**Toy quadcopter with WiFi camera**

**Who and why**
- For children and parents who want a first camera drone to fly at home and in the garden.
- The buyer is a toy brand that sells through large retail chains. The chains reopen the price every season, so every piece and every minute of assembly will be questioned.
- A cheap product: cost comes before performance, but not before safety.

**What it must do**
- Fly from its own 2.4 GHz remote control, and hold its height when the sticks are released.
- Send a live picture to a phone, 640 x 480 or better.
- Fly for six minutes on one 3.7 V rechargeable cell, drawing 17 W in hover. The cell must suit the range's existing 3.7 V charger.
- Still climb and steer when the charge is half spent.
- Look like a sports car, with lit front and rear lamps, in three body colours.

**Limits**
- At most 350 x 350 mm in plan and 80 mm high, ready to fly.
- At most 160 g, ready to fly.

**Use and abuse**
- Indoors, and outdoors in dry, still air, at 0 to 40 °C.
- It will drift into walls. A flat wall must not reach the blades.
- It must fly again after a flat drop from 0.85 m.
- EN 71-1 and EN 62115 apply.
- A parent changes the cell without tools, and worn or broken outer parts with one small screwdriver.

**Making it**
- 100,000 a year.
- The maker is a plastics moulder with a hand assembly line.
- At most two moulds may need side slides.
- The line does no mechanical setting or adjusting.

**Design reasoning**

**What 160 g and six minutes ask of a rotor**

I aim at 120 g. My estimates for the pieces add up to 138 g. I size the drives for 137 g, which is within 1 % of that, and check them at the brief's 160 g. Hover at 137 g takes 0.137 x 9.81 / 4 = 0.34 N from each rotor.

The 17 W allowed is 4.6 A at 3.7 V. Six minutes of that use 0.46 Ah, so I take a 0.6 Ah pouch cell. Its 25C rating allows 15 A, against 8.4 A at full throttle.

**A large, slow propeller, and a gear to turn it**

A small coreless brushed motor, 8.5 x 20 mm, gives a lasting 0.9 mN m. A 120 mm propeller needs about 4 mN m at 6,200 rpm to hover at 137 g.

Direct drive would save a gear and a shaft. With blades of the same shape, torque for a given lift falls only in step with diameter. The motor could then turn only 120 x 0.9 / 4 = 27 mm, and power would rise 4.4 times. Six minutes would be out of reach.

One spur stage of 9 to 55 teeth gives 6.11 : 1. At 90 % efficiency the rotor gets 0.9 x 6.11 x 0.9 = 4.95 mN m. At 160 g hover takes 4 x 160 / 137 = 4.7 mN m, only 5 % less. On estimates that doesn't show a fit: torque and motor heat at 40 °C must be measured, and weight cut if they are too high.

The 350 mm limit would admit 140 mm propellers. At 160 g these would need 5.5 mN m, more than this drive can sustain, and a higher ratio would need a wider wheel and pod. I stay at 120 mm.

The rotors stand 145 mm apart across the craft and 144 mm along it. That leaves 25 and 24 mm between discs.

**Two shells that are also the frame**

A separate frame under a styled skin would pay for the structure twice. Separate arms would put a joint at the root, where a drop bends them most.

I make two ABS shells with 1 mm walls that meet at one level seam, 32 mm above the floor. Each carries its half of all four arms, unbroken from fuselage to pod, and together they form closed boxes. The lower shell also carries the cups and the battery bay. Only the upper shell changes colour.

Sixteen screws enter from below. Eight sit on spigots that line up the halves, and eight clamp the drives in the pods. At this volume both shells are injection moulded. Their ribs, bosses and openings all draw straight up or down, so neither needs a slide.

Legs moulded on the lower shell would save a mould and about 1 g, but one broken leg would cost a parent the whole shell. Each leg is therefore a polypropylene piece, 15 mm high, under a stub of the shell. A rib keeps it from turning, and one screw from below holds it. In a flat drop it bears on the stub, not on the screw; whether it holds in a skewed landing is to be tested.

A flat drop from 0.85 m brings 0.137 x 9.81 x 0.85 = 1.1 J. I estimate 1.3 N m at an arm, against about 3 N m once the spigots bear. A test must confirm it.

**Gears that need no setting**

The line may not adjust anything, so one moulding in glass-filled nylon holds the motor and both bushes. One mould half forms all three seats.

- **Motor seat:** a slit sleeve grips the can on four straight lands, 0.22 mm tight. The slit lets it spring open, and the motor's leads run down through it. A rib in the upper shell keeps the motor down.
- **Teeth:** module 0.35. Nine teeth would be undercut, so the pinion is shifted by +0.5 and the wheel by -0.5. The brass pinion comes on the motor, and the wheel is moulded in acetal.
- **Bushes:** at 5.8 mN m the teeth push with 5.8 / 9.6 = 0.60 N, or 0.64 N along the line of action. The wheel hangs below the lower bush, which carries 0.64 x 20.4 / 14.9 = 0.88 N. On a 2 x 3 mm bore that is 0.15 MPa at 0.8 m/s, or 0.12 MPa m/s; oiled bronze takes about 1.8.
- **Shaft:** stainless steel, headed from wire and ground. In flight the wheel's hub bears on the lower bush's flange.

The housing's two ears alone would let the drive rock. Three crush ribs in the upper shell's neck therefore grip the top of its tube, 0.08 mm tight.

**Propellers that can't be swapped by mistake**

Two rotors turn each way. The anticlockwise propeller sits on a 3.4 mm hexagon and the clockwise one on a 3.1 mm square, so neither goes onto the wrong stem. The key carries the torque and one screw holds the propeller on. The propellers are moulded in polypropylene, the stems in nylon.

**Guards only where walls come from**

Full rings with the same clearance would fit into 350 mm if the rotors stood 165 mm apart, but need four times the rail, all carried at the ends of the arms. To save that weight I drew only 88 degrees round each outer corner, and the check below asks for more. The rail stands 19 mm outside the blade tips, and a flat wall from the front, back or side meets guards first.

The guard is a single polypropylene moulding, which bends and recovers. Two prongs reach 6.6 mm into the pod between ribs of both shells and take the knocks. One screw keeps them in.

**Battery, boards and wires**

The cell lies in the belly behind a moulded door with two tabs and a hairpin latch. It is unplugged outside the craft and charged there.

The flight board lies above the bay, with controller, inertial sensor, barometer, radio and four motor stages. The barometer provides height hold, and open-cell foam shields it from draughts. The controller limits each motor to 2 A, the rating of its plug.

The bought 1280 x 720 camera sits under the chin in its own housing, the one piece that needs a side slide. A flat cable joins it to a bought WiFi module. LEDs light the nose lens and the tail lens. Both lenses are polycarbonate, glued in from inside.

Motor leads lie in combs in the lower half of each arm. The upper shell carries no wire.

**Order of assembly and service**

1. Press the bushes and motor into each housing, pass the shaft with its wheel up through the bushes, and press on the stem.
2. Screw the camera, WiFi module, lamp board and flight board into the lower shell, with the power button under its switch.
3. Lay in the four drives and plug them in.
4. Glue both lenses into the upper shell, press it on and drive its sixteen screws.
5. Fit propellers, guards, legs, cell and door.

To reach a motor, the propellers come off first, then the sixteen screws. Guards that are full rings will lie over the upper shell, and must come off before it too.

**Check against the brief**

The model that follows still lacks the full rings and the cell's hard case asked for below. Both are for safety, and must be made before its release.

| Target | Verdict |
|---|---|
| 350 x 350 x 80 mm | Met: about 310 x 308 x 69 mm |
| 160 g | 138 g estimated without full rings and the cell's case, over my own aim of 120 g; to be weighed |
| Six minutes, 17 W, 3.7 V | 17 W will be missed with full rings. Hover at 137 g takes 4 x 1.4 A x 2.7 V = 15.1 W, and 1.5 W for the electronics; three more rails of 0.7 g on each guard add 8 g, which makes 15.1 x (146 / 137)^1.5 + 1.5 = 18 W. What the rings and the cell's case weigh must be saved elsewhere. Six minutes are to be tested; 17 W uses 77 % of the cell, and its plug must be checked against the charger |
| Climb and steer on half a charge | To be tested; I estimate lift of 1.2 times the weight at 137 g, but only 1.03 times at 160 g. That leaves almost nothing to steer with, so the weight must stay near 137 g or the motors get stronger |
| Remote control, height hold | To be tested; the remote itself is not part of this design, and has still to be chosen |
| Picture of 640 x 480 | Camera meets it at 1280 x 720; the link is to be tested |
| Looks, lamps, three colours | Looks and lamps met; only the upper shell changes colour, and two colours besides orange are still to be specified |
| Flat wall | Met at a gentle touch; how far the guard bends at speed is to be tested. A furniture corner or a finger can still get between the guards, so each must become a full ring level with the blades, closer to the tips where the discs are only 24 mm apart. Arm strength, weight, power in hover and lift on half a charge must then be worked out again |
| Drop of 0.85 m | To be tested |
| 0 to 40 °C | To be tested; the motor's grip weakens when warm and damp, and ordinary polypropylene turns brittle near 0 °C, so its pieces need an impact grade |
| EN 71-1, EN 62115 | Missed as it stands: a finger can reach the blades between the guards, and a bare pouch lies behind a door that opens without tools, which needs early review. The cell must get a hard case against piercing and crushing; the case, its weight and a larger bay have to be worked out. With rings and case, to be tested |
| Cell without tools | Met; about 7 N estimated at the latch |
| Outer parts with one screwdriver | Met for propellers, guards and legs: one screw each. The lenses are glued to the upper shell, so it is sold as a spare with its lenses in; it comes off after the propellers, with its sixteen screws. Only then can the camera housing's two screws be reached; it is sold with its camera. A new lower shell means moving boards and drives across |
| At most two moulds with slides | Met: one |
| No mechanical setting | Met: one moulding fixes the gears' centres, and nothing is adjustable |
| Price | Not costed; pieces, moulds and assembly time must be priced |

Two more weak spots remain. The rotors turn at 103 to 125 revolutions a second, and I expect the arms to resonate between 75 and 115 Hz, which takes in hover. The arms must be stiffened or the flight board softly mounted, and vibration at the inertial sensor must be measured. With every tolerance at its worst, the gears' contact ratio falls from 1.3 to 1.05, barely over the 1 they need; drives moulded at those limits must be run, and the tolerances tightened if they fail.

design.py (build123d, millimetres) builds the pieces and their assembly, and ends with product, the parts list, where each made piece names the folder of its shop programs. Its other words: bodies: what moves as one, the first standing still; joins: how the copies of a body hold; joints: a tree, each at 0 in the pose drawn; stops: copies that meet at the end of a range; couples: gears, screws, belts and cables; followers: pushed along until they touch; cables: drawn only; order: each copy with the way it comes from, and how far; show: about six seconds of the product at work; yearly: how many are made in a year; spec: the ratings, loads, sizes and flows of such a product; turn: leaves its place by turning; drives: what moves each axis; balances: it walks, flies, swims or balances; tolerances: datums, sizes and fits that matter, by piece. Part 1 of 2:

FILE: design.py
import math
from functools import cache
from itertools import accumulate

from build123d import *


# ---------------------------------------------------------------- Sizes
# The nose points to -y and the craft's left side to +x. Heights are above the floor.
# Pieces of a pod stand on the rotor's axis, with u (their x) outward along the arm and w (their y) across it.
WALL, STOUT = 1.0, 1.2  # walls of the shells, and of the camera housing, door and button
SEAM = 32
ROTOR_X, ROTOR_Y = 72.5, 72
FRONT_SWEEP, REAR_SWEEP = 38, 34
BLADE_ANGLES = [50, 133, 55, 137]

# Fuselage, from nose to tail: (x, y) at the seam, and (x, y) that the flank leans in to at FLANK_TOP
FLANK_TOP = 49
OUTLINE = [((0, -61.5), (0, -55)), ((9, -61), (7, -54.5)), ((17, -58.5), (12.5, -53)), ((23, -51), (17, -47.5)),
           ((27, -40), (20.5, -38)), ((29.5, -27), (22.5, -26)), ((29, -14), (21, -16)), ((25.5, -3), (12.5, -5)),
           ((24, 9), (6.5, 8)), ((24, 21), (5, 21)), ((24, 34), (6.5, 34)), ((24, 46), (11, 44)),
           ((23.5, 54), (14, 49.5)), ((20, 58.5), (12.5, 53)), ((11, 59.5), (7, 54)), ((0, 59.5), (0, 54))]
ROOF = [(-66, 34.2), (-48, 42), (-30, 46.6), (-12, 47.8), (6, 46.2), (24, 43.3), (42, 40.4), (66, 36.6)]  # y, z
ROOF_RADIUS = 200
# A fender swells from each eye to the shoulder. At even steps along the roof: x of its crease, and its height
FENDER = [(12, 0.2), (13, 0.6), (14.5, 0.9), (16, 0.8), (21, 0.2), (26, 0), (26, 0), (26, 0), (26, 0)]
FIN = [(8, 7.5, 45.2, 9), (22, 10.6, 45.2, 9), (36, 14.8, 43.4, 7), (50, 19.2, 41.2, 3), (64, 23, 39, 1.2)]  # y, x, crest, skirt
FIN_CREST = 1.6
CHIN, CHIN_INSET = 26, 4
BELLY, BELLY_HALF, BELLY_FRONT, BELLY_REAR = 12, 21, -37, 57

# Lenses in plan, left half, and the flanges that lie under the upper shell
NOSE_BAND = [(0, -58.3), (8, -57.8)]
EYE = [(14.6, -56.2), (14.3, -50), (16, -43), (19.8, -38.5), (22.6, -41.5), (22.2, -48), (20.6, -53)]
NOSE_FLANGE = [(0, -56.6), (12.6, -55), (12.6, -49.5), (14.4, -42), (19, -36.8), (32, -36.8), (32, -66), (0, -66)]
TAIL_WINDOW = [(0, 15), (6.2, 15), (17, 55), (17, 63), (0, 63)]
LENS_PLAY, LENS_LAP = 0.2, 1.4

# Arms: u, half width, height above the seam
FRONT_ARM = [(-72, 11.5, 9.4), (-60, 10.8, 8.8), (-48, 8.4, 7.4), (-36, 7.6, 6.9), (-24, 7.3, 6.7), (-10, 7.2, 6.6)]
REAR_ARM = [(-72, 12, 7.4), (-60, 10.5, 7.4), (-48, 8.4, 7.1), (-36, 7.6, 6.8), (-24, 7.3, 6.7), (-10, 7.2, 6.6)]
ARM_KEEL = 4.2

# Pods and legs
POD_R, POD_TOP, POD_EDGE, POD_FLAT = 15.5, 41.5, 5, 13
NECK_R, NECK_WAIST_R, NECK_FOOT_R, NECK_TOP, NECK_BORE = 4.9, 5.9, 8.2, 47.5, 7.6
CRUSH_ANGLES, CRUSH_GRIP, CRUSH_CREST = (60, 180, 300), 0.08, 0.25  # ribs in the neck that grip the gear housing's tube
CAP_R, CAP_LONG, CAP_TOP = 6.2, 2, 51.5
VENT_WIDE, VENT_FLOOR = 1.6, 46
CUP_FLOOR = 23.4
OUTLET, OUTLET_AT = (8, 2.2), (-2, 8.2)  # the cooling air leaves through the cup's floor
LEG = [(0, -2.5, 5.5, 2.5), (17.5, -4.2, 10, 4.3), (29.6, -27, 12.3, 5.4)]  # z, u from, u to, half width
LEG_TOP, LEG_SEAT, LEG_RIB_U = 15, 13.5, 5  # up to LEG_TOP each leg is a piece of its own, on a screw in line with the rotor

# Tapping screws 1.4 mm and their bosses
SCREW_D, SCREW_LONG, SCREW_SHORT = 1.4, 6, 4
PILOT, CLEARANCE, HEAD_ROOM, BOSS = 1.1, 1.7, 3.1, 3.2
SPIGOT, SHELL_SEAT, EAR_SEAT = 0.8, 30, 29.3
NOSE_SCREW, ARM_SCREW_U, ROOT_SCREW_U = (11.4, -42), -31, -55
EAR_U, EAR_W, EAR_WIDE, EAR_THICK, EAR_TIP = 4.4, 12, 3.8, 1.6, 0.6
EAR_Z = SEAM - EAR_THICK
# Two combs in each arm hold the motor's leads under the seam: u, and w of their slots
COMBS, COMB_SLOT, LEAD_D, LEAD_Z = [(-25.5, 3.7), (-44, 2.4)], 1, 0.7, 30.4

# Drive: one spur stage, 9 to 55 teeth
# The seats stand MESH_CLOSE nearer than the pitch circles, for the motor spreads its sleeve and the plays open under load.
# The contact ratio is 1.3 when running, and 1.05 with all tolerances at their worst.
MODULE, PINION_TEETH, GEAR_TEETH, SHIFT, MESH_CLOSE = 0.35, 9, 55, 0.5, 0.07
CENTRES = MODULE * (PINION_TEETH + GEAR_TEETH) / 2 - MESH_CLOSE
PINION_TIP, PINION_Z, PINION_FACE = 4.15, 24.3, 3.2
GEAR_TIP, GEAR_Z, GEAR_FACE, END_PLAY = 19.6, 24.9, 2.1, 0.4
MOTOR_D, MOTOR_LONG, MOTOR_SHAFT, MOTOR_Z, MOTOR_PLAY = 8.5, 20, 1, 27.9, 0.4
SLEEVE_D, SLEEVE_TOP, SLEEVE_GRIP, SLEEVE_SLIT, SLEEVE_LIPS = 11, 37, 0.22, 1.5, 6.7
SEAT_SHIFT = 0.08  # the motor's seat lies so far toward the shaft, for only its two jaws give
LAND_WIDE, LAND_RELIEF, LAND_ANGLES = 1.8, 0.3, (30, 120)
BUSH_BORE, BUSH_LONG, BUSH_PROUD, BUSH_PRESS = 2, 3, 0.3, 0.04
UPPER_BUSH_D, LOWER_BUSH_D, BUSH_FLANGE_D, BUSH_FLANGE, TUBE_D = 5, 4, 5, 0.5, 7.2
SHAFT_SEAT, SHAFT_JOURNAL, SHAFT_END, SHAFT_TOP, KNURL_PRESS = 2.1, 1.97, 1.8, 56, 0.08
SHAFT_HEAD, SHAFT_HEAD_HIGH = 3.4, 1
GEAR_HUB_TOP = EAR_Z - BUSH_FLANGE - END_PLAY
ADAPTER_Z = NECK_TOP + BUSH_PROUD

# Propeller
STEM_D, HUB_Z, HUB_D, HUB_TOP = 5.4, 63, 6.4, 69
# A hexagon drives the anticlockwise hand and a square the other, so neither fits the wrong stem: sides, across flats
DRIVE_KEYS, KEY_HIGH, HUB_SEAT = {1: (6, 3.4), -1: (4, 3.1)}, 2.6, 67.8
# radius, leading edge ahead of the radius, chord, height of the leading edge, blade angle, thickness
BLADE = [(2, 2.1, 4.6, 67.2, 28, 1.7), (9, 3.2, 9, 67.6, 29, 1.3), (20, 4.2, 19.5, 68, 29, 1.1), (33, 4.4, 15.6, 68, 23, 1),
         (46, 4.2, 11.8, 67.8, 18, 0.9), (56.5, 3.8, 8.6, 67.5, 14, 0.9), (60, 1.9, 4.6, 67.1, 13, 0.9)]
BLADE_EDGE, CAMBER = 0.7, 0.05

# Guard: the rail as (radius, angle from the arm, z), the other rods as (u, w, z), left half
RAIL = [(80.5, 0, 53.8), (80.6, 14, 54.2), (81, 27, 55.8), (81.3, 36, 59.8), (81.8, 43.8, 66.2)]
SPOKE = [(15.6, 7.4, 35), (33, 14.8, 37), (46, 21.2, 41.2), (58, 28.2, 46.4), (72.2, 36.8, 55.8)]
CROSS = (63, 0, 42.4)
BRANCH_MID, STEM_MID = (47.6, 6, 39.2), (72.3, 0, 47.3)
BEAD_D = 3.2
ROOT_U, ROOT_LONG, ROOT_WIDE, ROOT_TOP = 15.4, 4.2, 20, 37.4
PRONG_W, PRONG_WIDE, PRONG_TIP, PRONG_TOP, PRONG_PLAY = 7.5, 4.2, 6.4, 35.4, 0.15
LUG_WIDE, LUG_THICK, LUG_END, GUSSET_W = 13.8, 2.2, 17.8, 4

# Camera
CAMERA_Y, CAMERA_WIDE, CAMERA_DEEP, CAMERA_FLOOR = -43.7, 18.6, 8.4, 13.5
CAMERA_SCREW, CAMERA_SEAT, CAMERA_HEAD, LENS_Z = (6.9, -41.6), 28, 8, 18.8
CAMERA_TAIL, TAIL_SLOT_Y, RIBBON_WIDE = (12.5, 0.3, 6), -45.6, 6  # the stiffened end of a flat cable of 24 ways at 0.5 mm

# Battery bay, door and cell
BAY_HALF, BAY_FRONT, BAY_REAR, BAY_TOP, BAY_DRAFT = 14, -7.5, 53, 24, 4
DOOR_THICK, DOOR_LAP, TAB_X, TAB_WIDE = STOUT, 1, 8.5, 6
DOOR_RIB_X, DOOR_RIB_THICK, DOOR_RIB_TOP, BAY_FILLET = 13.8, 1.1, 18.2, 0.5
LATCH_WIDE, LATCH_TOP, LATCH_GAP, LATCH_LEAN, LATCH_LEG, LATCH_BARB, LATCH_RECESS = 12, 24, 2.6, 3.7, 1.4, 1.1, 2
CELL, CELL_Y = (25, 43, 9), 15.3
CELL_Z, CELL_END = BELLY + DOOR_THICK + WALL, CELL_Y + CELL[1] / 2
PIGTAIL_D, PIGTAIL_PITCH, SADDLE_X, STOWED_X = 1.4, 2.5, -4.4, 8

# Boards, plugs and the power button
BOARD_THICK = 1.0
BOARD_HALF, BOARD_FRONT, BOARD_REAR, BOARD_Z = 16.5, -21, 47, 29
BOARD_TOP = BOARD_Z + BOARD_THICK
BOARD_HOLES = [(-8, -16), (8, -16), (-7.5, 33), (7.5, 33)]
MOTOR_SOCKETS = [(12.8, -7), (-12.8, -7), (-12.8, 21), (12.8, 21)]
LAMP_SOCKET, VIDEO_SOCKET, BATTERY_PADS = (-3.3, -18), (2.7, -18), (-8.5, 42.7)
BAROMETER, ANTENNA = (9, 2.6), (0, 35)
FOAM_AT, FOAM_WINDOW, FOAM_WEB, FRAME_THICK, FOAM_THICK = (BAROMETER[0], BAROMETER[1] - 0.7), (4, 5.2), 3, 1.5, 3
FOAM = [size + 2 * FOAM_WEB for size in FOAM_WINDOW]
BUTTON, BUTTON_D, BUTTON_BORE, BUTTON_GUIDE, BUTTON_SUNK, BUTTON_GAP = (0, -12.9), 4, 4.3, 18, 0.2, 0.5
DISH_D, DISH_DEEP, DISH_SLOPE = 8.4, 1.2, 45
SWITCH_CASE, SWITCH_HIGH, SWITCH_TRAVEL = 3.4, 4.3, 0.25
BUTTON_TRAVEL = BUTTON_GAP + SWITCH_TRAVEL
LAMP_BOARD, LAMP_Y, LAMP_Z, LAMP_PEG = (31, 7), -50.3, 31, 4.5
WIFI, WIFI_Y, WIFI_Z, WIFI_SCREW = (30, 14), -27.2, 17, 12.5
RIBBON_SOCKET, RIBBON_Y = (16.6, 3, 4), -31.2
LOUVRES, LOUVRE_PITCH, LOUVRE_LONG = 5, 3.8, 9

MIN_Z = (Align.CENTER, Align.CENTER, Align.MIN)
MAX_Z = (Align.CENTER, Align.CENTER, Align.MAX)
FROM_X = (Align.MIN, Align.CENTER)
SIDES = (1, -1)


# ---------------------------------------------------------------- Places and plain features
def tan(degrees):
    return math.tan(math.radians(degrees))


def polar(r, angle, z=0):
    return Vector(r * math.cos(math.radians(angle)), r * math.sin(math.radians(angle)), z)


def station(side, end):
    sweep = FRONT_SWEEP if end < 0 else REAR_SWEEP
    return Pos(side * ROTOR_X, end * ROTOR_Y) * Rot(Z=end * (sweep if side > 0 else 180 - sweep))


def along(pod, u, w=0):
    """The plan position of a point of a pod or its arm."""
    return tuple((pod * Pos(u, w)).position)[:2]


def both(x, y):
    return [(x, y), (-x, y)]


def ring(half):
    """The corners of a closed outline, from those of its left half."""
    return [Vector(*p) for p in half] + [Vector(-p[0], p[1]) for p in half[-2:0:-1]]


CORNERS = ["front left", "front right", "rear right", "rear left"]
PODS = [station(1, -1), station(-1, -1), station(-1, 1), station(1, 1)]
ARMS = [FRONT_ARM, FRONT_ARM, REAR_ARM, REAR_ARM]
EARS = [(EAR_U, EAR_W), (EAR_U, -EAR_W)]
EAR_REACH, EAR_ANGLE = math.hypot(EAR_U, EAR_W), math.degrees(math.atan2(EAR_W, EAR_U))
EAR_SCREWS = [along(pod, *at) for pod in PODS for at in EARS]
SHELL_SCREWS = [*both(*NOSE_SCREW), *(along(pod, ARM_SCREW_U) for pod in PODS), *(along(pod, ROOT_SCREW_U) for pod in PODS[2:])]
WIFI_SCREWS = both(WIFI_SCREW, WIFI_Y)
LEG_SCREWS = [along(pod, 0) for pod in PODS]


def pins(spots, d, z0, z1, draft=0.0):
    """Round posts or holes, d across at z0, that narrow toward z1."""
    end = d - 2 * abs(z1 - z0) * tan(draft)
    low, high = (d, end) if z1 > z0 else (end, d)
    base = lambda x, y: Plane((x, y, min(z0, z1)))
    return [Solid.make_cone(low / 2, high / 2, abs(z1 - z0), base(*p)) if draft else Solid.make_cylinder(d / 2, abs(z1 - z0), base(*p)) for p in spots]


def pad(x, y, wide, long, z0, z1, draft=1.0, angle=0):
    """A drafted block, wide x long at z0, that narrows toward z1."""
    less = 2 * abs(z1 - z0) * tan(draft)
    return Solid.make_loft([Pos(x, y, z) * Rot(Z=angle) * Wire.make_rect(wide - k, long - k) for z, k in ((z0, 0), (z1, less))], ruled=True)


def slab(z0, z1):
    return Solid.make_box(400, 400, z1 - z0, Plane((-200, -200, z0)))


# ---------------------------------------------------------------- The skin; t is the depth under its outer face
RIM, RIDGE = (points[10:] + points[:10] for points in (ring([row[k] for row in OUTLINE]) for k in (0, 1)))
STEPS = [0, *accumulate(math.sqrt((b - a).length) for a, b in zip(RIM, RIM[1:] + RIM[:1]))]


def contour(points, z, insets):
    """A closed curve at height z, each of whose points is moved inward."""
    curve = Edge.make_spline(points, periodic=True, parameters=STEPS).geom_adaptor()
    ways = [Vector(curve.DN(s, 1).Coord()).normalized() for s in STEPS[:-1]]
    moved = [p + Vector(-way.Y, way.X) * inset + Vector(0, 0, z) for p, way, inset in zip(points, ways, insets)]
    return Wire([Edge.make_spline(moved, periodic=True, parameters=STEPS)])


def flanks(t):
    high, levels = FLANK_TOP - SEAM, []
    for f in (-0.08 - t / 60, 0.18, 0.45, 0.72, 0.98 - t / 25):
        lean, rate = 0.25 * f + 0.75 * f * f, 0.25 + 1.5 * f
        insets = [t * math.hypot(1, (q - p).length * rate / high) for p, q in zip(RIM, RIDGE)]
        levels.append(contour([p + (q - p) * lean for p, q in zip(RIM, RIDGE)], SEAM + f * high, insets))
    return Solid.make_loft(levels)


def under_roof(t, half=36):
    line, sections = Edge.make_spline([(0, y, z) for y, z in ROOF]), []
    for k, (crease, swell) in enumerate(FENDER):
        point, way = line @ (k / 8), line % (k / 8)
        y, z = point.Y + t * way.Z, point.Z - t * way.Y
        at = lambda x, lift=0: (x, y, z - x ** 2 / 2 / ROOF_RADIUS + lift)
        left, right = ([at(s * crease), at(s * (crease + 5), swell), at(s * half, -9 * swell)] for s in SIDES)
        below = Wire.make_polygon([left[2], (half, y, BELLY), (-half, y, BELLY), right[2]], close=False)
        sections.append(Wire([*(Edge.make_three_point_arc(*arc) for arc in (right[::-1], (right[0], at(0), left[0]), left)), *below.edges()]))
    return Solid.make_loft(sections)


@cache
def canopy(t):
    return flanks(t) & under_roof(t)


def fin(side):
    foot = SEAM - 0.5
    return Solid.make_loft([Wire.make_polygon([(side * (x + w), y, z) for w, z in ((-1.8, foot), (skirt, foot), (FIN_CREST / 2, top), (-FIN_CREST / 2, top))])
                            for y, x, top, skirt in FIN])


def arm(rows, t, up):
    """The upper (up = 1) or lower (up = -1) half of an arm."""
    sections = []
    for u, half, high in rows:
        w, z = half - 1.03 * t, SEAM + up * ((high if up > 0 else ARM_KEEL) - t)
        foot, knee = SEAM - up * (0.7 + t / 4), SEAM + 0.8 * (z - SEAM)
        left, right = ([(u, s * w, foot), (u, s * (w - 0.25), knee), (u, s * 0.8 * w, z), (u, 0, z)] for s in SIDES)
        sections.append(Wire([Edge.make_bezier(*left), Edge.make_bezier(*right[::-1]), Edge.make_line(right[0], left[0])]))
    return Solid.make_loft(sections)


def pod_plan(inset):
    """A circle with a flat on its outer side, where the guard sits."""
    with BuildSketch() as plan:
        Circle(POD_R - inset)
        with Locations((POD_FLAT - inset, 0)):
            Rectangle(POD_R, 3 * POD_R, align=FROM_X, mode=Mode.SUBTRACT)
        fillet(plan.vertices(), 6.5 - inset)
    return plan.sketch


def pod_top(t):
    """The dome of a pod, with the shaft's neck and the motor's cap."""
    with BuildPart() as cap:
        with BuildSketch(Plane.XY.offset(SEAM + 2)):
            with Locations((-CENTRES - CAP_LONG / 2, 0)):
                SlotCenterToCenter(CAP_LONG, 2 * (CAP_R - t))
        extrude(amount=CAP_TOP - t - SEAM - 2, taper=1)
        fillet(cap.edges().group_by(Axis.Z)[-1], 2 - t)
    with BuildPart() as dome:
        past = 1.6 + t / 4
        extrude(Pos(0, 0, SEAM - past) * pod_plan(t - past * tan(3)), POD_TOP - t - SEAM + past, taper=3)
        fillet(dome.edges().group_by(Axis.Z)[-1], POD_EDGE - t)
        with BuildSketch(Plane.XZ):
            with BuildLine():
                flare = ThreePointArc((NECK_R - t, NECK_TOP - t), (NECK_WAIST_R - 0.9 * t, POD_TOP + 2 - 0.5 * t), (NECK_FOOT_R - 0.6 * t, POD_TOP - 0.2 - t))
                Polyline(flare @ 1, (0, POD_TOP - 3), (0, NECK_TOP - t), flare @ 0)
            make_face()
        revolve(axis=Axis.Z)
        add(cap.part)
        if t == 0:
            add(pad(-NECK_R - 0.6, 0, 3, 5, NECK_TOP - 0.4, POD_TOP, -3))  # a web closes the cleft between neck and cap
    return dome.part


def upper_skin(t):
    top = pod_top(t)
    with BuildPart() as skin:
        add(canopy(t))
        add([pod * (top + arm(rows, t, 1)) for pod, rows in zip(PODS, ARMS)])
        if t == 0:
            add([fin(side) for side in SIDES])
    return skin.part


def pod_bottom(t):
    """The cup of a pod, and the leg with its keel."""
    with BuildPart() as cup:
        high = SEAM - CUP_FLOOR - t
        extrude(Pos(0, 0, CUP_FLOOR + t) * pod_plan(t + high * tan(5)), high + 1.6 + t / 4, taper=-5)
        fillet(cup.edges().group_by(Axis.Z)[0], 3.5 - t)
        sections = []
        for (z, u0, u1, half), lift, inboard in zip(LEG, (1, 0.6, 0), (1, 1, 2.2)):
            with BuildSketch(Plane.XY.offset(z + lift * t), mode=Mode.PRIVATE) as section:
                with Locations(((u0 + inboard * t + u1 - t) / 2, 0)):
                    RectangleRounded(u1 - u0 - (1 + inboard) * t, 2 * (half - t), 0.8 * half - t)
            sections.append(section.sketch)
        loft(sections, ruled=True)
    return cup.part


def lower_skin(t):
    with BuildPart() as belly:
        with BuildSketch(Plane.XY.offset(BELLY + t)):
            with Locations((0, (BELLY_FRONT + BELLY_REAR) / 2)):
                RectangleRounded(2 * (BELLY_HALF - t), BELLY_REAR - BELLY_FRONT - 2 * t, 6 - t)
        extrude(amount=SEAM - BELLY - t - 1, taper=-2)
        fillet(belly.edges().group_by(Axis.Z)[0], 2.5 - t)
    levels = [(SEAM + 0.3 + t / 4, -0.05 + 1.05 * t), ((SEAM + CHIN) / 2, 1.3 + 1.25 * t), (CHIN + t, CHIN_INSET + 0.5 * t)]
    bottom = pod_bottom(t)
    with BuildPart() as skin:
        add(Solid.make_loft([contour(RIM, z, [inset] * len(RIM)) for z, inset in levels]))
        add(belly.part)
        add([pod * (bottom + arm(rows, t, -1)) for pod, rows in zip(PODS, ARMS)])
    return skin.part


# ---------------------------------------------------------------- Upper shell and lenses
def nose_window(grow):
    """The band round the nose and both eyes, in plan."""
    eye = Edge.make_spline([Vector(*p) for p in EYE])
    rim = [Vector(*p) + Vector(0, 0, 1).cross(eye.tangent_at(eye.param_at_point(p))) * grow for p in EYE]
    rim[0] += Vector(0, grow)
    band = [Vector(x, y + grow) for x, y in NOSE_BAND] + rim[:1]
    with BuildSketch() as plan:
        with BuildLine():
            Spline(band)
            Spline(rim)
            Polyline(rim[-1], rim[-1] + Vector(5, -5), (rim[-1].X, -66), (0, -66), band[0])
        make_face()
        mirror(about=Plane.YZ)
    return plan.sketch


def plan_of(half, grow=0.0):
    with BuildSketch() as plan:
        Polygon(*ring(half), align=None)
        if grow:
            offset(amount=grow, kind=Kind.INTERSECTION)
    return plan.sketch


def column(plan):
    return Solid.extrude(Pos(0, 0, SEAM - 5) * plan.face(), (0, 0, 25))


def vents():
    """Four cooling slots round the top of each motor cap."""
    slots = []
    for angle in (50, 130, 230, 310):
        at = polar(5.6, angle) + Vector(-CENTRES - CAP_LONG * (90 < angle < 270), 0)
        slots.append(pad(at.X, at.Y, 4, VENT_WIDE, VENT_FLOOR, CAP_TOP + 1, -3, angle))
    return [pod * slot for pod in PODS for slot in slots]


def prong_slots(reach=POD_FLAT + 2, grow=0.0):
    """Two notches in the flat of each pod take the guard's prongs."""
    top, wide = PRONG_TOP + PRONG_PLAY + grow, PRONG_WIDE + 2 * (PRONG_PLAY + grow)
    return [pod * pad((PRONG_TIP + 3 + reach) / 2, s * PRONG_W, reach - PRONG_TIP - 3, wide, top, SEAM - 1, -3) for pod in PODS for s in SIDES]


def upper_bosses():
    """Screw bosses, their ties to the pods' walls, and ribs: along each arm, over each prong, and in each cap to keep the motor in its seat."""
    ties = [pad(u * 1.1, w * 1.1, 2.6, 2.2, SEAM + 1, POD_TOP, -0.6, math.copysign(EAR_ANGLE, w)) for u, w in EARS]
    keepers = [pad((PRONG_TIP + POD_FLAT) / 2, s * PRONG_W, POD_FLAT - PRONG_TIP, WALL, PRONG_TOP + PRONG_PLAY, POD_TOP, -0.6) for s in SIDES]
    in_pod = [*pins(EARS, BOSS, SEAM - 0.5, POD_TOP, -0.6), *ties, *keepers,
              pad((ARM_SCREW_U + ROOT_SCREW_U) / 2, 0, ARM_SCREW_U - ROOT_SCREW_U, 0.9, SEAM + 3.4, POD_TOP, -0.6),
              pad(3 - CENTRES, 0, 5.4, 1, MOTOR_Z + MOTOR_LONG + MOTOR_PLAY, CAP_TOP, -0.6)]
    return [pod * boss for pod in PODS for boss in in_pod] + pins(SHELL_SCREWS, BOSS, SEAM - SPIGOT, FLANK_TOP, -0.6)


def crush_ribs():
    """Three V ribs with a lead-in, inside each neck, grip the top of the gear housing's tube, so that the drive can't rock on its two ears."""
    top, foot = NECK_TOP - WALL / 2, NECK_R - WALL / 2
    sections = []
    for z, relief in ((top, 0), (top - 0.8, 0), (top - 2, 0.6)):
        crest = (TUBE_D - CRUSH_GRIP) / 2 + (NECK_TOP - z) * tan(1) + relief
        half = CRUSH_CREST / 2 + (foot - crest) * tan(30)
        sections.append(Wire.make_polygon([(crest, -CRUSH_CREST / 2, z), (foot, -half, z), (foot, half, z), (crest, CRUSH_CREST / 2, z)]))
    rib = Solid.make_loft(sections, ruled=True)
    return [pod * Rot(Z=angle) * rib for pod in PODS for angle in CRUSH_ANGLES]


def make_upper_shell():
    with BuildPart() as room:
        add(upper_skin(WALL))
        add(upper_bosses(), mode=Mode.SUBTRACT)
    with BuildPart() as shell:
        add(upper_skin(0))
        add(room.part, mode=Mode.SUBTRACT)
        add([slab(0, SEAM), *prong_slots()], mode=Mode.SUBTRACT)
        add(pins(SHELL_SCREWS, BOSS, SEAM - SPIGOT, SEAM, -0.6))
        for spots, seat in ((SHELL_SCREWS, SHELL_SEAT), (EAR_SCREWS, EAR_SEAT)):
            add(pins(spots, PILOT + 0.05, SEAM - 1, seat + SCREW_LONG + 0.7, 0.6), mode=Mode.SUBTRACT)
        add(pins([along(pod, 0) for pod in PODS], NECK_BORE, NECK_TOP - 2, NECK_TOP + 1), mode=Mode.SUBTRACT)
        add(crush_ribs())
        add(vents(), mode=Mode.SUBTRACT)
        add([column(nose_window(LENS_PLAY)), column(plan_of(TAIL_WINDOW, LENS_PLAY))], mode=Mode.SUBTRACT)
    return shell.part


def lens(window, flange):
    """A pane flush with the skin, on a flange that is glued under the shell."""
    with BuildPart() as pane:
        add(canopy(0) & column(window))
        add(canopy(WALL + 0.06) & column(flange))
        add(canopy(2 * WALL + 0.1), mode=Mode.SUBTRACT)
        add(slab(0, SEAM), mode=Mode.SUBTRACT)
    return pane.part


def make_nose_lens():
    return lens(nose_window(0), plan_of(NOSE_FLANGE))


def make_tail_lens():
    with BuildPart() as pane:
        add(lens(plan_of(TAIL_WINDOW), plan_of(TAIL_WINDOW, LENS_LAP)))
        add(canopy(WALL + 0.1) & column(plan_of(TAIL_WINDOW, -1.2)), mode=Mode.SUBTRACT)
    return pane.part


# ---------------------------------------------------------------- Lower shell, door and button
BAY_Y, BAY_LONG = (BAY_FRONT + BAY_REAR) / 2, BAY_REAR - BAY_FRONT
LEDGE_Z = BELLY + LATCH_RECESS + WALL
BARB_Z = LEDGE_Z + 0.2
LATCH_LEDGE = BAY_REAR - (LEDGE_Z - BELLY) * tan(BAY_DRAFT)
LATCH_Y = LATCH_LEDGE - 0.3 - LATCH_LEG - LATCH_GAP / 2
PIGTAIL_Y = BATTERY_PADS[1]


def bay_pocket():
    """The battery bay with the wall behind the cell, the rebates for the door's ribs, the slots for its tabs and the finger's recess behind its latch."""
    with BuildPart() as pocket:
        add(pad(0, BAY_Y, 2 * BAY_HALF, BAY_LONG, BELLY, BAY_TOP, BAY_DRAFT))
        add(pad(4, CELL_END + 0.9, 22, 1.2, BAY_TOP + 1, CELL_Z + 1, 0.6), mode=Mode.SUBTRACT)
        add([pad(s * DOOR_RIB_X, BAY_Y, 2 * (BAY_HALF + DOOR_LAP - DOOR_RIB_X), BAY_LONG, BELLY, DOOR_RIB_TOP, BAY_DRAFT) for s in SIDES])
        add([pad(s * TAB_X, BAY_FRONT, TAB_WIDE + 0.9, 2.5, BELLY, CELL_Z + 0.5, 3) for s in SIDES])
        add(pad(0, BELLY_REAR, LATCH_WIDE + 3, 10, BELLY - 1, BELLY + LATCH_RECESS, 3))
    return pocket.part


def bay_walls():
    """The battery bay from inside the shell: its sides step out round the rebates, and are rounded into the step and the floor."""
    floor, step, roof = BELLY + WALL / 2, DOOR_RIB_TOP + WALL, BAY_TOP + WALL
    side = lambda out, z: (BAY_HALF + WALL + out - (z - floor) * tan(BAY_DRAFT), z)
    half = [(0, floor), side(DOOR_LAP + WALL, floor), side(DOOR_LAP + WALL, BELLY + WALL), side(DOOR_LAP, BELLY + WALL),
            side(DOOR_LAP, step), side(0, step), side(0, roof), (0, roof)]
    with BuildPart() as walls:
        with BuildSketch(Plane.XZ) as section:
            Polygon(*ring(half), align=None)
            fillet([section.vertices().sort_by_distance((s * x, z))[0] for x, z in (half[3], half[5]) for s in SIDES], BAY_FILLET)
        extrude(amount=BAY_LONG, both=True)
        add(pad(0, BAY_Y, 2 * BELLY_HALF, BAY_LONG + 2 * WALL, floor, roof, BAY_DRAFT), mode=Mode.INTERSECT)
    return walls.part


def roof_windows():
    """The latch rises through one, and the cell's pigtail comes down through the other."""
    return [pad(0, BAY_REAR - 2.1, LATCH_WIDE + 1.2, 6.8, LEDGE_Z, BAY_TOP + 3, -3), pad(3.6, PIGTAIL_Y + 1.5, 13, 9.6, BAY_TOP - 0.5, BAY_TOP + 3, -3)]


def button_dish(grow=0.0):
    return pins([BUTTON], DISH_D + 2.8 * grow, BELLY, BELLY + DISH_DEEP + grow, DISH_SLOPE)


def counterbores(spots, seat):
    return pins(spots, HEAD_ROOM, seat, CUP_FLOOR - 5, -0.6)


def pod_fittings():
    """Inside a cup and its arm: a seat between two cheeks for each ear of the gear housing, a rest for each prong of the guard, and the combs."""
    floor, cheek = CUP_FLOOR - 1, EAR_WIDE / 2 + 0.15 + WALL / 2
    seat = [pad(EAR_REACH + 0.2, 0, 5, 2 * cheek, EAR_Z, floor, -0.6), *(pad(EAR_REACH + 0.2, s * cheek, 5, WALL, SEAM, floor, -0.6) for s in SIDES)]
    with BuildPart() as fittings:
        for side in SIDES:
            add([Rot(Z=side * EAR_ANGLE) * block for block in seat])
            add(pad(PRONG_TIP + 3, side * (PRONG_W + 1.5), 6.8, WALL, SEAM, floor, -0.6))
        for u, w in COMBS:
            add(pad(u, 0, WALL, 2 * POD_R, SEAM - 0.2, CHIN, -0.6))
            add([pad(u, s * w, 3, COMB_SLOT, LEAD_Z - 0.5, SEAM, -3) for s in SIDES], mode=Mode.SUBTRACT)
        # The floor of the stub over the leg, and the boss for the leg's screw
        add(pad(3, 0, 22, 14, LEG_TOP + WALL, -1, 0))
        add(pins([(0, 0)], BOSS, LEG_SEAT + SCREW_LONG + 0.6 + WALL, LEG_TOP, -0.6))
    return fittings.part


def guard_lug():
    """The shelf under a guard's root, on two gussets."""
    with BuildPart() as lug:
        with BuildSketch(Plane.XY.offset(SEAM)):
            with Locations((LUG_END - 4, 0)):
                RectangleRounded(8, LUG_WIDE, 2)
        extrude(amount=-LUG_THICK, taper=3)
        for side in SIDES:
            sections = [Pos(u - 3, side * GUSSET_W, z) * Wire.make_rect(6, wide) for u, z, wide in ((LUG_END - 0.5, SEAM - 2, 1.2), (POD_FLAT - 1.8, CUP_FLOOR + 2, 1))]
            add(Solid.make_loft(sections, ruled=True))
    return lug.part


def pod_ribs():
    """Three ribs that rise into the upper shell and line up the seam of a pod."""
    with BuildPart() as ribs:
        for radius, angle in ((POD_FLAT, 0), (POD_R, 115), (POD_R, -115)):
            with BuildSketch(Plane.XZ.rotated((0, 0, angle))):
                r = radius - WALL
                Polygon((r - 1.3, CUP_FLOOR + 1), (r - 0.3, CUP_FLOOR + 2.2), (r + 0.2, SEAM - 2), (r + 0.2, SEAM), (r - 0.25, SEAM),
                        (r - 0.35, SEAM + 1), (r - 0.7, SEAM + 1.5), (r - 1.15, SEAM + 1.5), align=None)
            extrude(amount=0.5, both=True)
    return ribs.part


def make_lower_shell():
    """Belly, arms, cups and the legs' stubs are one moulding, so that each arm is a closed box from root to pod."""
    floor, fittings, lug, ribs = BELLY + WALL / 2, pod_fittings(), guard_lug(), pod_ribs()
    with BuildPart() as room:
        add(lower_skin(WALL))
        add(pins(SHELL_SCREWS, 5.6, SEAM + 1, CHIN, -0.6) + [pod * fittings for pod in PODS], mode=Mode.SUBTRACT)
        add(pad(0, BELLY_REAR - 2, LATCH_WIDE + 3 + 2 * WALL, 5, BELLY, LEDGE_Z, 3), mode=Mode.SUBTRACT)
    with BuildPart() as shell:
        add(lower_skin(0))
        add([pod * lug for pod in PODS])
        add([room.part, slab(SEAM, CAP_TOP)], mode=Mode.SUBTRACT)
        add([pod * ribs for pod in PODS])
        # The stubs end where the legs begin; a rib under each keeps its leg from turning
        add([pod * pad(3, 0, 22, 14, LEG_TOP, -1, 0) for pod in PODS], mode=Mode.SUBTRACT)
        add([pod * pad(LEG_RIB_U, 0, 1.5, 5.7, LEG_TOP + 0.5, LEG_TOP - 2, 6) for pod in PODS])
        add(pins(LEG_SCREWS, PILOT, LEG_TOP - 1, LEG_SEAT + SCREW_LONG + 0.6), mode=Mode.SUBTRACT)
        # Battery bay, and the saddle that pinches the pigtail against the flight board
        add(bay_walls())
        add(pad(SADDLE_X, PIGTAIL_Y, 1.2, 6, BOARD_Z - 0.9 * PIGTAIL_D, BAY_TOP + WALL / 2, -1))
        add([bay_pocket(), *roof_windows()], mode=Mode.SUBTRACT)
        # Louvres that cool the WiFi module and let the air's pressure in to the barometer, and the outlets of the cups
        with BuildSketch(Plane.XY.offset(BELLY)):
            with Locations((0, WIFI_Y - 1)), GridLocations(LOUVRE_PITCH, 0, LOUVRES, 1):
                SlotOverall(LOUVRE_LONG, VENT_WIDE, rotation=90)
        with BuildSketch(Plane.XY.offset(CUP_FLOOR)):
            with Locations([pod * Pos(OUTLET_AT[0], s * OUTLET_AT[1]) for pod in PODS for s in SIDES]):
                SlotOverall(*OUTLET)
        extrude(amount=2 * WALL, mode=Mode.SUBTRACT)
        # Posts for the boards, the button's guide and dish, and the camera's pads
        add(pins(BOARD_HOLES[:2], BOSS, BOARD_Z, floor, -0.6) + pins(BOARD_HOLES[2:], BOSS, BOARD_Z, BAY_TOP + WALL / 2, -0.6))
        add(pins(WIFI_SCREWS, BOSS, WIFI_Z, floor, -0.6))
        add(pins([(0, LAMP_Y), (LAMP_PEG, LAMP_Y)], BOSS, LAMP_Z, CHIN + WALL / 2, -0.6))
        add(pins([(LAMP_PEG, LAMP_Y)], 1.6, LAMP_Z, LAMP_Z + 1.5, 2))
        add(pins([BUTTON], BUTTON_BORE + 2.2, BUTTON_GUIDE, floor, -0.6) + pins([BUTTON], DISH_D + 1.8, floor, BELLY + DISH_DEEP + WALL, DISH_SLOPE))
        add(pins(both(*CAMERA_SCREW), 5.2, CAMERA_SEAT, CHIN + WALL / 2, -1))
        for spots, top in ((BOARD_HOLES, BOARD_Z), (WIFI_SCREWS, WIFI_Z), ([(0, LAMP_Y)], LAMP_Z)):
            add(pins(spots, PILOT, top, top + BOARD_THICK - SCREW_SHORT - 0.6), mode=Mode.SUBTRACT)
        add(button_dish() + pins([BUTTON], BUTTON_BORE, BELLY + 1, BUTTON_GUIDE + 1, -0.6), mode=Mode.SUBTRACT)
        add(pins(both(*CAMERA_SCREW), CLEARANCE, CHIN, SEAM) + pins(both(*CAMERA_SCREW), 3.3, CHIN - 1, CHIN + SPIGOT), mode=Mode.SUBTRACT)
        # The end of the camera's cable passes the head of a T, and the cable then lies in its stem
        add([pad(0, TAIL_SLOT_Y, CAMERA_TAIL[0] + 1, 1.8, CHIN, CAMERA_SEAT, 0), pad(0, CAMERA_Y, RIBBON_WIDE + 1, 5.4, CHIN, CAMERA_SEAT, 0)], mode=Mode.SUBTRACT)
        # Screws of the shells and guards
        add(counterbores(SHELL_SCREWS, SHELL_SEAT) + counterbores(EAR_SCREWS, EAR_SEAT), mode=Mode.SUBTRACT)
        add(pins([*SHELL_SCREWS, *EAR_SCREWS, *(along(pod, ROOT_U) for pod in PODS)], CLEARANCE, EAR_SEAT - 1, SEAM), mode=Mode.SUBTRACT)
        add(pins(SHELL_SCREWS, BOSS + 0.5, SEAM - SPIGOT, SEAM + 1, -5), mode=Mode.SUBTRACT)
    return shell.part


def make_leg():
    """One screw from below holds it under its stub, whose rib stands in the leg's hollow."""
    with BuildPart() as hollow:
        add(pod_bottom(WALL))
        add(pad(12.6, 0, 20, 14, LEG_TOP + 1, 0, 0.6), mode=Mode.INTERSECT)
    with BuildPart() as leg:
        add(pod_bottom(0))
        add([hollow.part, slab(LEG_TOP, CAP_TOP)], mode=Mode.SUBTRACT)
        add(pins([(0, 0)], HEAD_ROOM, LEG_SEAT, -1, -0.6) + pins([(0, 0)], CLEARANCE, LEG_SEAT - 1, LEG_TOP + 1), mode=Mode.SUBTRACT)
    return leg.part


def hairpin(half):
    """An arch on the door's inner face, half wide at its foot, with leaning sides and a round top."""
    top, r = BELLY + DOOR_THICK, half - (LATCH_TOP - BELLY - DOOR_THICK) * tan(LATCH_LEAN)
    with BuildSketch() as arch:
        with BuildLine():
            sides = Polyline((LATCH_Y - r, LATCH_TOP), (LATCH_Y - half, top), (LATCH_Y + half, top), (LATCH_Y + r, LATCH_TOP))
            ThreePointArc(sides @ 1, (LATCH_Y, LATCH_TOP + r), sides @ 0)
        make_face()
    return arch.sketch


def make_battery_door():
    """Two tabs hook over the belly's floor in front, and the barb of a hairpin spring behind. The spring's end lies flush with the belly,
    and about 7 N from a finger in the recess frees it. The cell lies flat on the raised middle."""
    top, tip = BELLY + DOOR_THICK, LATCH_LEDGE + LATCH_BARB
    leg = LATCH_Y + (LATCH_GAP + LATCH_LEG) / 2 - (BARB_Z - top) * tan(LATCH_LEAN)
    with BuildPart() as latch:
        with BuildSketch(Plane.YZ):
            add(hairpin(LATCH_GAP / 2 + LATCH_LEG))
            add(hairpin(LATCH_GAP / 2), mode=Mode.SUBTRACT)
            with Locations((LATCH_Y, BARB_Z)):
                Rectangle(6, 6, align=(Align.MIN, Align.MAX), mode=Mode.SUBTRACT)
            Polygon((leg, BARB_Z), (tip, BARB_Z), (tip - 0.05, BARB_Z + 0.5), (leg, BARB_Z + 4.2), align=None)
        extrude(amount=LATCH_WIDE, both=True)
        add(pad(0, LATCH_Y, LATCH_WIDE, LATCH_WIDE, top, BOARD_Z, 0.7), mode=Mode.INTERSECT)
        add(pad(0, leg, LATCH_WIDE - 0.1, LATCH_LEG, BARB_Z, BELLY, 0.6))
    with BuildPart() as door:
        add(pad(0, BAY_Y, 2 * (BAY_HALF + DOOR_LAP) - 0.6, BAY_LONG - 0.6, top, BELLY, 2))
        # A rib along each edge, and one across the spring's foot, keep the door from bowing off its latch under the cell
        foot = LATCH_Y - (LATCH_GAP + LATCH_LEG) / 2
        add([pad(s * DOOR_RIB_X, BAY_Y, DOOR_RIB_THICK, BAY_LONG - 2, top, DOOR_RIB_TOP, 0.6) for s in SIDES])
        add(pad(0, foot, 2 * DOOR_RIB_X, DOOR_RIB_THICK, top, DOOR_RIB_TOP, 0.6))
        inside = door.edges().filter_by_position(Axis.X, -DOOR_RIB_X, DOOR_RIB_X).filter_by_position(Axis.Y, 0, foot)
        fillet(inside.filter_by_position(Axis.Z, top - 0.1, DOOR_RIB_TOP - 1), BAY_FILLET)
        add(pad(0, LATCH_Y - LATCH_GAP / 2 + 3, LATCH_WIDE + 2.4, 6, top, BELLY - 1, -LATCH_LEAN), mode=Mode.SUBTRACT)
        add([pad(s * TAB_X, BAY_FRONT - 0.4, TAB_WIDE, 6, top, CELL_Z, 3) for s in SIDES])
        add(pad(0, CELL_Y, CELL[0], CELL[1], top, CELL_Z, 45))
        add(pad(0, CELL_Y, CELL[0] - 1.2, CELL[1] - 1.2, BELLY, CELL_Z - DOOR_THICK, 45), mode=Mode.SUBTRACT)
        add(latch.part)
    return door.part


def make_power_button():
    """A hollow pin whose face lies sunk in a dish of the belly. It hangs on its shoulder, clear of the switch by more than their sizes stray."""
    r, face, seat = BUTTON_D / 2, BELLY + BUTTON_SUNK, BOARD_Z - SWITCH_HIGH - BUTTON_GAP
    with BuildPart() as button:
        with BuildSketch(Plane.XZ):
            Polygon((0, face), (r - 0.5, face), (r - 0.1, face + 0.4), (r, BUTTON_GUIDE), (r + 0.8, BUTTON_GUIDE), (r + 0.7, BUTTON_GUIDE + STOUT),
                    (r + 0.1, BUTTON_GUIDE + STOUT), (r, seat), (1, seat), (0.85, face + STOUT), (0, face + STOUT), align=None)
        revolve(axis=Axis.Z)
    return button.part


# ---------------------------------------------------------------- Camera housing
CAMERA_BACK = CAMERA_Y + CAMERA_DEEP / 2 - STOUT - (CHIN - CAMERA_FLOOR - STOUT) * tan(0.6)


def camera_box(t):
    with BuildPart() as box:
        with BuildSketch(Plane.XY.offset(CHIN)):
            with Locations((0, CAMERA_Y)):
                RectangleRounded(CAMERA_WIDE - 2 * t, CAMERA_DEEP - 2 * t, 1.8 - t)
        extrude(amount=CAMERA_FLOOR + t - CHIN, taper=0.6)
        if t == 0:
            fillet(box.edges().group_by(Axis.Z)[0], 0.8)
    return box.part


def lens_opening():
    return Solid.make_cone(2.8, 3.4, 3, Plane((0, CAMERA_Y - CAMERA_DEEP / 2 + 1.5, LENS_Z), z_dir=(0, -1, 0)))


def make_camera_housing():
    bosses = both(*CAMERA_SCREW)
    with BuildPart() as housing:
        add(camera_box(0))
        add(camera_box(STOUT), mode=Mode.SUBTRACT)
        add(pins(bosses, 3, CHIN + SPIGOT, CAMERA_FLOOR + STOUT / 2, -0.6))
        add(pins(bosses, PILOT, CHIN + 1, CAMERA_SEAT - SCREW_LONG - 0.6), mode=Mode.SUBTRACT)
        add(lens_opening(), mode=Mode.SUBTRACT)
    return housing.part


# ---------------------------------------------------------------- Guard
def guard_rods():
    """The centre line of each rod, with its oval sections (wide, high) at even steps along it."""
    flip = lambda p, side: (p[0], side * p[1], p[2])
    rail = [polar(r, -angle, z) for r, angle, z in RAIL[:0:-1]] + [polar(*p) for p in RAIL]
    rods = [(rail, [(1.7, 2), (2.5, 3.4), (2.6, 3.6), (2.6, 3.6), (2.5, 3.4), (1.7, 2)]),
            ([flip(SPOKE[3], -1), CROSS, SPOKE[3]], [(1.9, 2.4)] * 2),
            ([CROSS, STEM_MID, polar(*RAIL[0])], [(1.6, 2)] * 2)]
    for side in SIDES:
        rods.append(([flip(p, side) for p in SPOKE], [(2.8, 4), (2.4, 3.2), (2.2, 2.8)]))
        rods.append(([flip(SPOKE[1], side), flip(BRANCH_MID, side), flip((CROSS[0], 0.3, CROSS[2]), side)], [(1.6, 2), (1.4, 1.8)]))
    return [(Edge.make_spline(points), sizes) for points, sizes in rods]


def rod(path, sizes):
    sections, count = [], round(path.length / 7) + 3
    for k in range(count):
        f = k / (count - 1)
        step = min(int(f * (len(sizes) - 1)), len(sizes) - 2)
        wide, high = (a + (b - a) * (f * (len(sizes) - 1) - step) for a, b in zip(sizes[step], sizes[step + 1]))
        way = path % f
        sections.append(Wire([Edge.make_ellipse(high / 2, wide / 2, Plane(path @ f, x_dir=Vector(0, 0, 1) - way * way.Z, z_dir=way))]))
    return Solid.make_loft(sections)


def make_guard():
    """Two prongs slide into the pod, between ribs of both shells, and carry the knocks on the rail; a screw keeps them in."""
    parting = SPOKE[0][2]
    with BuildPart() as guard:
        with BuildSketch(Plane.XY.offset(parting)) as root:
            with Locations((ROOT_U, 0)):
                RectangleRounded(ROOT_LONG, ROOT_WIDE, 1.4)
        extrude(root.sketch, ROOT_TOP - parting, taper=6)
        extrude(root.sketch, SEAM - parting, taper=2)
        with BuildSketch(Plane.XY.offset(parting), mode=Mode.PRIVATE) as prongs:
            with Locations([((PRONG_TIP + ROOT_U) / 2, s * PRONG_W) for s in SIDES]):
                RectangleRounded(ROOT_U - PRONG_TIP, PRONG_WIDE, 0.8)
        extrude(prongs.sketch, PRONG_TOP - parting, taper=40)
        extrude(prongs.sketch, SEAM - parting, taper=3)
        for path, sizes in guard_rods():
            add(rod(path, sizes))
        radius, angle, z = RAIL[-1]
        with Locations([polar(radius, side * angle, z) for side in SIDES]):
            Sphere(BEAD_D / 2)
        add(pins([(ROOT_U, 0)], PILOT, SEAM, SEAM - LUG_THICK + SCREW_LONG + 0.6), mode=Mode.SUBTRACT)
    return guard.part


# ---------------------------------------------------------------- Drive
def involute_wheel(teeth, shift, tip, backlash):
    """The outline of a spur gear with a pressure angle of 20 degrees; one tooth lies on +x."""
    pitch = MODULE * teeth / 2
    base, root = pitch * math.cos(math.radians(20)), pitch - MODULE * (1.25 - shift)
    involute = lambda r: math.degrees(math.tan(math.acos(base / r)) - math.acos(base / r))
    thick = MODULE * (math.pi / 2 + 2 * shift * tan(20)) - backlash
    half = lambda r: math.degrees(thick / 2 / pitch) + involute(pitch) - involute(max(r, base))
    radii = [root + (tip / 2 - root) * k / 5 for k in range(6)]
    edges = []
    for k in range(teeth):
        at, step = 360 * k / teeth, 360 / teeth
        rise, fall = ([polar(r, at + side * half(r)) for r in radii] for side in (-1, 1))
        edges += [Edge.make_spline(rise), Edge.make_line(rise[-1], fall[-1]), Edge.make_spline(fall[::-1]),
                  Edge.make_three_point_arc(fall[0], polar(root - 0.04, at + step / 2), polar(root, at + step - half(root)))]
    return Face(Wire(edges))


def make_main_gear():
    with BuildPart() as gear:
        extrude(Pos(0, 0, GEAR_Z) * Rot(Z=180 + 180 / GEAR_TEETH) * involute_wheel(GEAR_TEETH, -SHIFT, GEAR_TIP, 0.1), GEAR_FACE, dir=(0, 0, 1))
        add(pins([(0, 0)], 15.6, GEAR_Z + 1.1, GEAR_HUB_TOP, -3), mode=Mode.SUBTRACT)
        add(pins([(0, 0)], 4.2, GEAR_HUB_TOP, GEAR_Z + 1, -2))
        add(pins([tuple(polar(5, 60 * k))[:2] for k in range(6)], 3.4, GEAR_Z, GEAR_Z + 2), mode=Mode.SUBTRACT)
        add(pins([(0, 0)], SHAFT_SEAT - KNURL_PRESS, GEAR_Z, GEAR_HUB_TOP), mode=Mode.SUBTRACT)
        add(pins([(0, 0)], SHAFT_SEAT + 0.5, GEAR_Z, GEAR_Z + 0.4, 45), mode=Mode.SUBTRACT)
    return gear.part


def make_pinion():
    """Part of the motor as it is sold: its maker presses it on the bare shaft."""
    with BuildPart() as pinion:
        extrude(Pos(0, 0, PINION_Z) * involute_wheel(PINION_TEETH, SHIFT, PINION_TIP, 0.01), PINION_FACE, dir=(0, 0, 1))
        add(pins([(0, 0)], MOTOR_SHAFT, PINION_Z, PINION_Z + PINION_FACE), mode=Mode.SUBTRACT)
    return pinion.part


def motor_feet():
    """The sleeve's outer side runs on down past the gear, and ends in two feet under the motor's rim."""
    return pins([(-CENTRES, 0)], SLEEVE_D, EAR_Z, MOTOR_Z - WALL, 3.5)[0] & pad(-CENTRES - 5.1, 0, 5, 6.2, EAR_Z, MOTOR_Z - WALL, 3)


def motor_seat():
    """A drafted bore with four straight lands: two at the sleeve's root locate the motor, and one on each jaw presses it against them."""
    motor = [(-CENTRES, 0)]
    with BuildPart() as seat:
        add(pins(motor, MOTOR_D + LAND_RELIEF, MOTOR_Z, SLEEVE_TOP, -1))
        land = pad(MOTOR_D / 2, 0, 2, LAND_WIDE, MOTOR_Z, SLEEVE_TOP)
        add([Pos(-CENTRES, 0) * Rot(Z=side * angle) * land for angle in LAND_ANGLES for side in SIDES], mode=Mode.SUBTRACT)
        add(pins([(SEAT_SHIFT - CENTRES, 0)], MOTOR_D - SLEEVE_GRIP, MOTOR_Z, SLEEVE_TOP))
    return seat.part


def make_gear_housing():
    """One moulding holds the motor and both bushes; the pod's screws clamp its forked ears. The sleeve is slit right through,
    so a thumb pushes the motor in or out, and the motor's leads run down between the lips of the slit."""
    motor, axis = [(-CENTRES, 0)], [(0, 0)]
    lower, upper, lower_top = LOWER_BUSH_D - BUSH_PRESS, UPPER_BUSH_D - BUSH_PRESS, EAR_Z + BUSH_LONG - BUSH_FLANGE + 0.1
    with BuildPart() as housing:
        with BuildSketch(Plane.XY.offset(EAR_Z)):
            with Locations((-CENTRES / 2, 0)):
                Rectangle(CENTRES, 6)
            with Locations([Rot(Z=side * EAR_ANGLE) for side in SIDES]):
                Rectangle(EAR_REACH + EAR_TIP, EAR_WIDE, align=FROM_X)
                with Locations((EAR_REACH + 1, 0)):
                    SlotCenterToCenter(2, CLEARANCE, mode=Mode.SUBTRACT)
        extrude(amount=EAR_THICK)
        add(pins(axis, TUBE_D, NECK_TOP, EAR_Z, -1))
        add([*pins(motor, SLEEVE_D, EAR_Z, SLEEVE_TOP, 1), motor_feet()])
        add(pad(1.1 - CENTRES - SLEEVE_LIPS, 0, 2.2, SLEEVE_SLIT + 2.2, EAR_Z, SLEEVE_TOP - 1, 0.6))
        add(pad(-CENTRES / 2 + 0.6, 0, 4.4, 1.1, SEAM, SLEEVE_TOP - 1, 0.6))
        add(motor_seat(), mode=Mode.SUBTRACT)
        add(pad(-CENTRES - SLEEVE_LIPS, 0, 2 * SLEEVE_LIPS, SLEEVE_SLIT - 0.15, MOTOR_Z - 2, SLEEVE_TOP + 1, -0.6), mode=Mode.SUBTRACT)
        # One stepped bore: the lower bush's seat, a drafted length, and the upper bush's seat
        add(pins(axis, lower, EAR_Z, lower_top) + pins(axis, lower, lower_top, NECK_TOP, -1) + pins(axis, upper, ADAPTER_Z - BUSH_LONG, NECK_TOP), mode=Mode.SUBTRACT)
        # Lead-ins
        add(pins(motor, MOTOR_D + 0.5, SLEEVE_TOP, SLEEVE_TOP - 1, 25), mode=Mode.SUBTRACT)
        add(pins(axis, lower + 0.4, EAR_Z, EAR_Z + 0.6, 30) + pins(axis, upper + 0.4, NECK_TOP, NECK_TOP - 0.6, 30), mode=Mode.SUBTRACT)
    return housing.part


def shaft_profile(journal):
    """Head, seat of the gear, journal, and seat of the adapter; both seats are knurled, and drawn plain"""
    head, seat, end, foot = SHAFT_HEAD / 2, SHAFT_SEAT / 2, SHAFT_END / 2, GEAR_Z - SHAFT_HEAD_HIGH
    return [(0, foot), (head - 0.3, foot), (head, foot + 0.3), (head, GEAR_Z), (seat, GEAR_Z), (seat, GEAR_HUB_TOP - 0.5), (journal / 2, GEAR_HUB_TOP - 0.2),
            (journal / 2, ADAPTER_Z - 0.15), (end, ADAPTER_Z), (end, SHAFT_TOP - 0.4), (end - 0.25, SHAFT_TOP), (0, SHAFT_TOP)]


def make_rotor_shaft():
    with BuildPart() as shaft:
        with BuildSketch(Plane.XZ):
            Polygon(*shaft_profile(SHAFT_JOURNAL), align=None)
        revolve(axis=Axis.Z)
    return shaft.part


def drive_key(hand, play=0.0):
    sides, across = DRIVE_KEYS[hand]
    with BuildSketch(Plane.XY.offset(HUB_Z)) as key:
        RegularPolygon(across / 2 + play, sides, major_radius=False)
    return key.sketch

def adapter(hand):
    """The black stem under a propeller; its key carries the torque, so the screw carries the thrust alone."""
    with BuildPart() as stem:
        add(pins([(0, 0)], STEM_D + 0.2, HUB_Z, ADAPTER_Z, 0.6))
        extrude(drive_key(hand), KEY_HIGH, taper=0.6)
        chamfer(stem.edges().group_by(Axis.Z)[-1], 0.25)
        add(pins([(0, 0)], SHAFT_END - KNURL_PRESS, ADAPTER_Z, SHAFT_TOP), mode=Mode.SUBTRACT)
        add(pins([(0, 0)], SHAFT_END + 0.4, ADAPTER_Z, ADAPTER_Z + 0.5, 35), mode=Mode.SUBTRACT)
        add(pins([(0, 0)], PILOT, SHAFT_TOP, HUB_TOP), mode=Mode.SUBTRACT)
    return stem.part


def make_adapter_a():
    return adapter(1)


def make_adapter_b():
    return adapter(-1)


def camber_line(row, hand, f):
    """The point at the fraction f of a section's chord. hand: 1 turns anticlockwise, seen from above."""
    r, lead, chord, z, angle, _ = row
    run = polar(f * chord, angle)
    return Vector(r, hand * (lead - run.X), z - run.Y + 4 * CAMBER * chord * f * (1 - f))


def propeller(hand):
    sections = []
    for row in BLADE:
        nose, middle, tail = (camber_line(row, hand, f) for f in (0, 0.5, 1))
        edge, belly = Vector(0, 0, BLADE_EDGE / 2), Vector(0, 0, row[5] / 2 / math.cos(math.radians(row[4])))
        sections.append(Wire([Edge.make_three_point_arc(nose + edge, middle + belly, tail + edge), Edge.make_line(tail + edge, tail - edge),
                              Edge.make_three_point_arc(tail - edge, middle - belly, nose - edge), Edge.make_line(nose - edge, nose + edge)]))
    with BuildPart() as prop:
        add(pins([(0, 0)], HUB_D, HUB_Z, HUB_TOP))
        with PolarLocations(0, 2):
            add(Solid.make_loft(sections, ruled=True))
        extrude(drive_key(hand, 0.04), KEY_HIGH + 0.3, taper=0.6, mode=Mode.SUBTRACT)
        add(pins([(0, 0)], CLEARANCE, HUB_Z, HUB_TOP) + pins([(0, 0)], HEAD_ROOM, HUB_SEAT, HUB_TOP, -2), mode=Mode.SUBTRACT)
    return prop.part


def make_propeller_a():
    return propeller(1)


def make_propeller_b():
    return propeller(-1)


# ---------------------------------------------------------------- Boards
BOARD_HOLE = 1.8


def make_flight_board():
    with BuildPart() as board:
        with BuildSketch():
            with Locations((0, (BOARD_FRONT + BOARD_REAR) / 2)):
                RectangleRounded(2 * BOARD_HALF, BOARD_REAR - BOARD_FRONT, 2)
            with Locations(BOARD_HOLES):
                Circle(BOARD_HOLE / 2, mode=Mode.SUBTRACT)
        extrude(amount=BOARD_THICK)
    return board.part


def make_lamp_board():
    with BuildPart() as board:
        with BuildSketch():
            RectangleRounded(*LAMP_BOARD, 2)
            with Locations((0, 0), (LAMP_PEG, 0)):
                Circle(BOARD_HOLE / 2, mode=Mode.SUBTRACT)
        extrude(amount=BOARD_THICK)
    return board.part


def make_foam_frame():
    """Double-sided foam tape. The barometer stands free in its window, so no adhesive meets the sensor's port."""
    with BuildPart() as frame:
        with BuildSketch():
            RectangleRounded(*FOAM, 0.8)
            RectangleRounded(*FOAM_WINDOW, 0.8, mode=Mode.SUBTRACT)
        extrude(amount=FRAME_THICK)
    return frame.part


def make_barometer_foam():
    """Bare open-cell foam on the frame: it passes the air's pressure, and keeps off draughts and light."""
    with BuildPart() as foam:
        with BuildSketch():
            RectangleRounded(*FOAM, 0.8)
        extrude(amount=FOAM_THICK)
    return foam.part


# ---------------------------------------------------------------- Bought parts
def screw(long):
    """Pan-head tapping screw with a cross recess."""
    r = SCREW_D / 2
    with BuildPart() as part:
        with BuildSketch(Plane.XZ):
            Polygon((0, -long), (0.15, -long), (r, 1.1 - long), (r, 0), (1.35, 0), (1.35, 0.65), (0.95, 1.16), (0, 1.16), align=None)
        revolve(axis=Axis.Z)
        add([pad(0, 0, 1.5, 0.4, 1.2, 0.5, 8, angle) for angle in (0, 90)], mode=Mode.SUBTRACT)
    return part.part


def bush(d, flange=0):
    """Sintered bronze, sized and filled with oil as it is sold."""
    with BuildPart() as part:
        Cylinder(d / 2, BUSH_LONG, align=MIN_Z)
        chamfer(part.edges().filter_by(GeomType.CIRCLE), 0.2)
        if flange:
            Cylinder(flange / 2, BUSH_FLANGE, align=MIN_Z)
        Hole(BUSH_BORE / 2)
    return part.part


def make_motor():
    """Coreless motor 8.5 x 20; its face is at z = 0 and its shaft points down."""
    with BuildPart() as can:
        Cylinder(MOTOR_D / 2, MOTOR_LONG, align=MIN_Z)
        chamfer(can.edges().filter_by(GeomType.CIRCLE), 0.3)
        Cylinder(1.1, 0.2, align=MAX_Z)
        add(pins([(0, 0)], MOTOR_SHAFT + 0.04, -1, MOTOR_LONG - 3), mode=Mode.SUBTRACT)
        add(pins([(0, 0)], 6.6, 1.9, MOTOR_LONG - 3.9), mode=Mode.SUBTRACT)
    return can.part


def make_motor_rotor():
    with BuildPart() as rotor:
        add(pins([(0, 0)], MOTOR_SHAFT, PINION_Z - MOTOR_Z, MOTOR_LONG - 3.1))
        add(pins([(0, 0)], 6.4, 2, MOTOR_LONG - 4))
    return rotor.part


def make_battery():
    with BuildPart() as cell:
        Box(*CELL, align=MIN_Z)
        fillet(cell.edges().filter_by(Axis.Y), 1.5)
    return cell.part
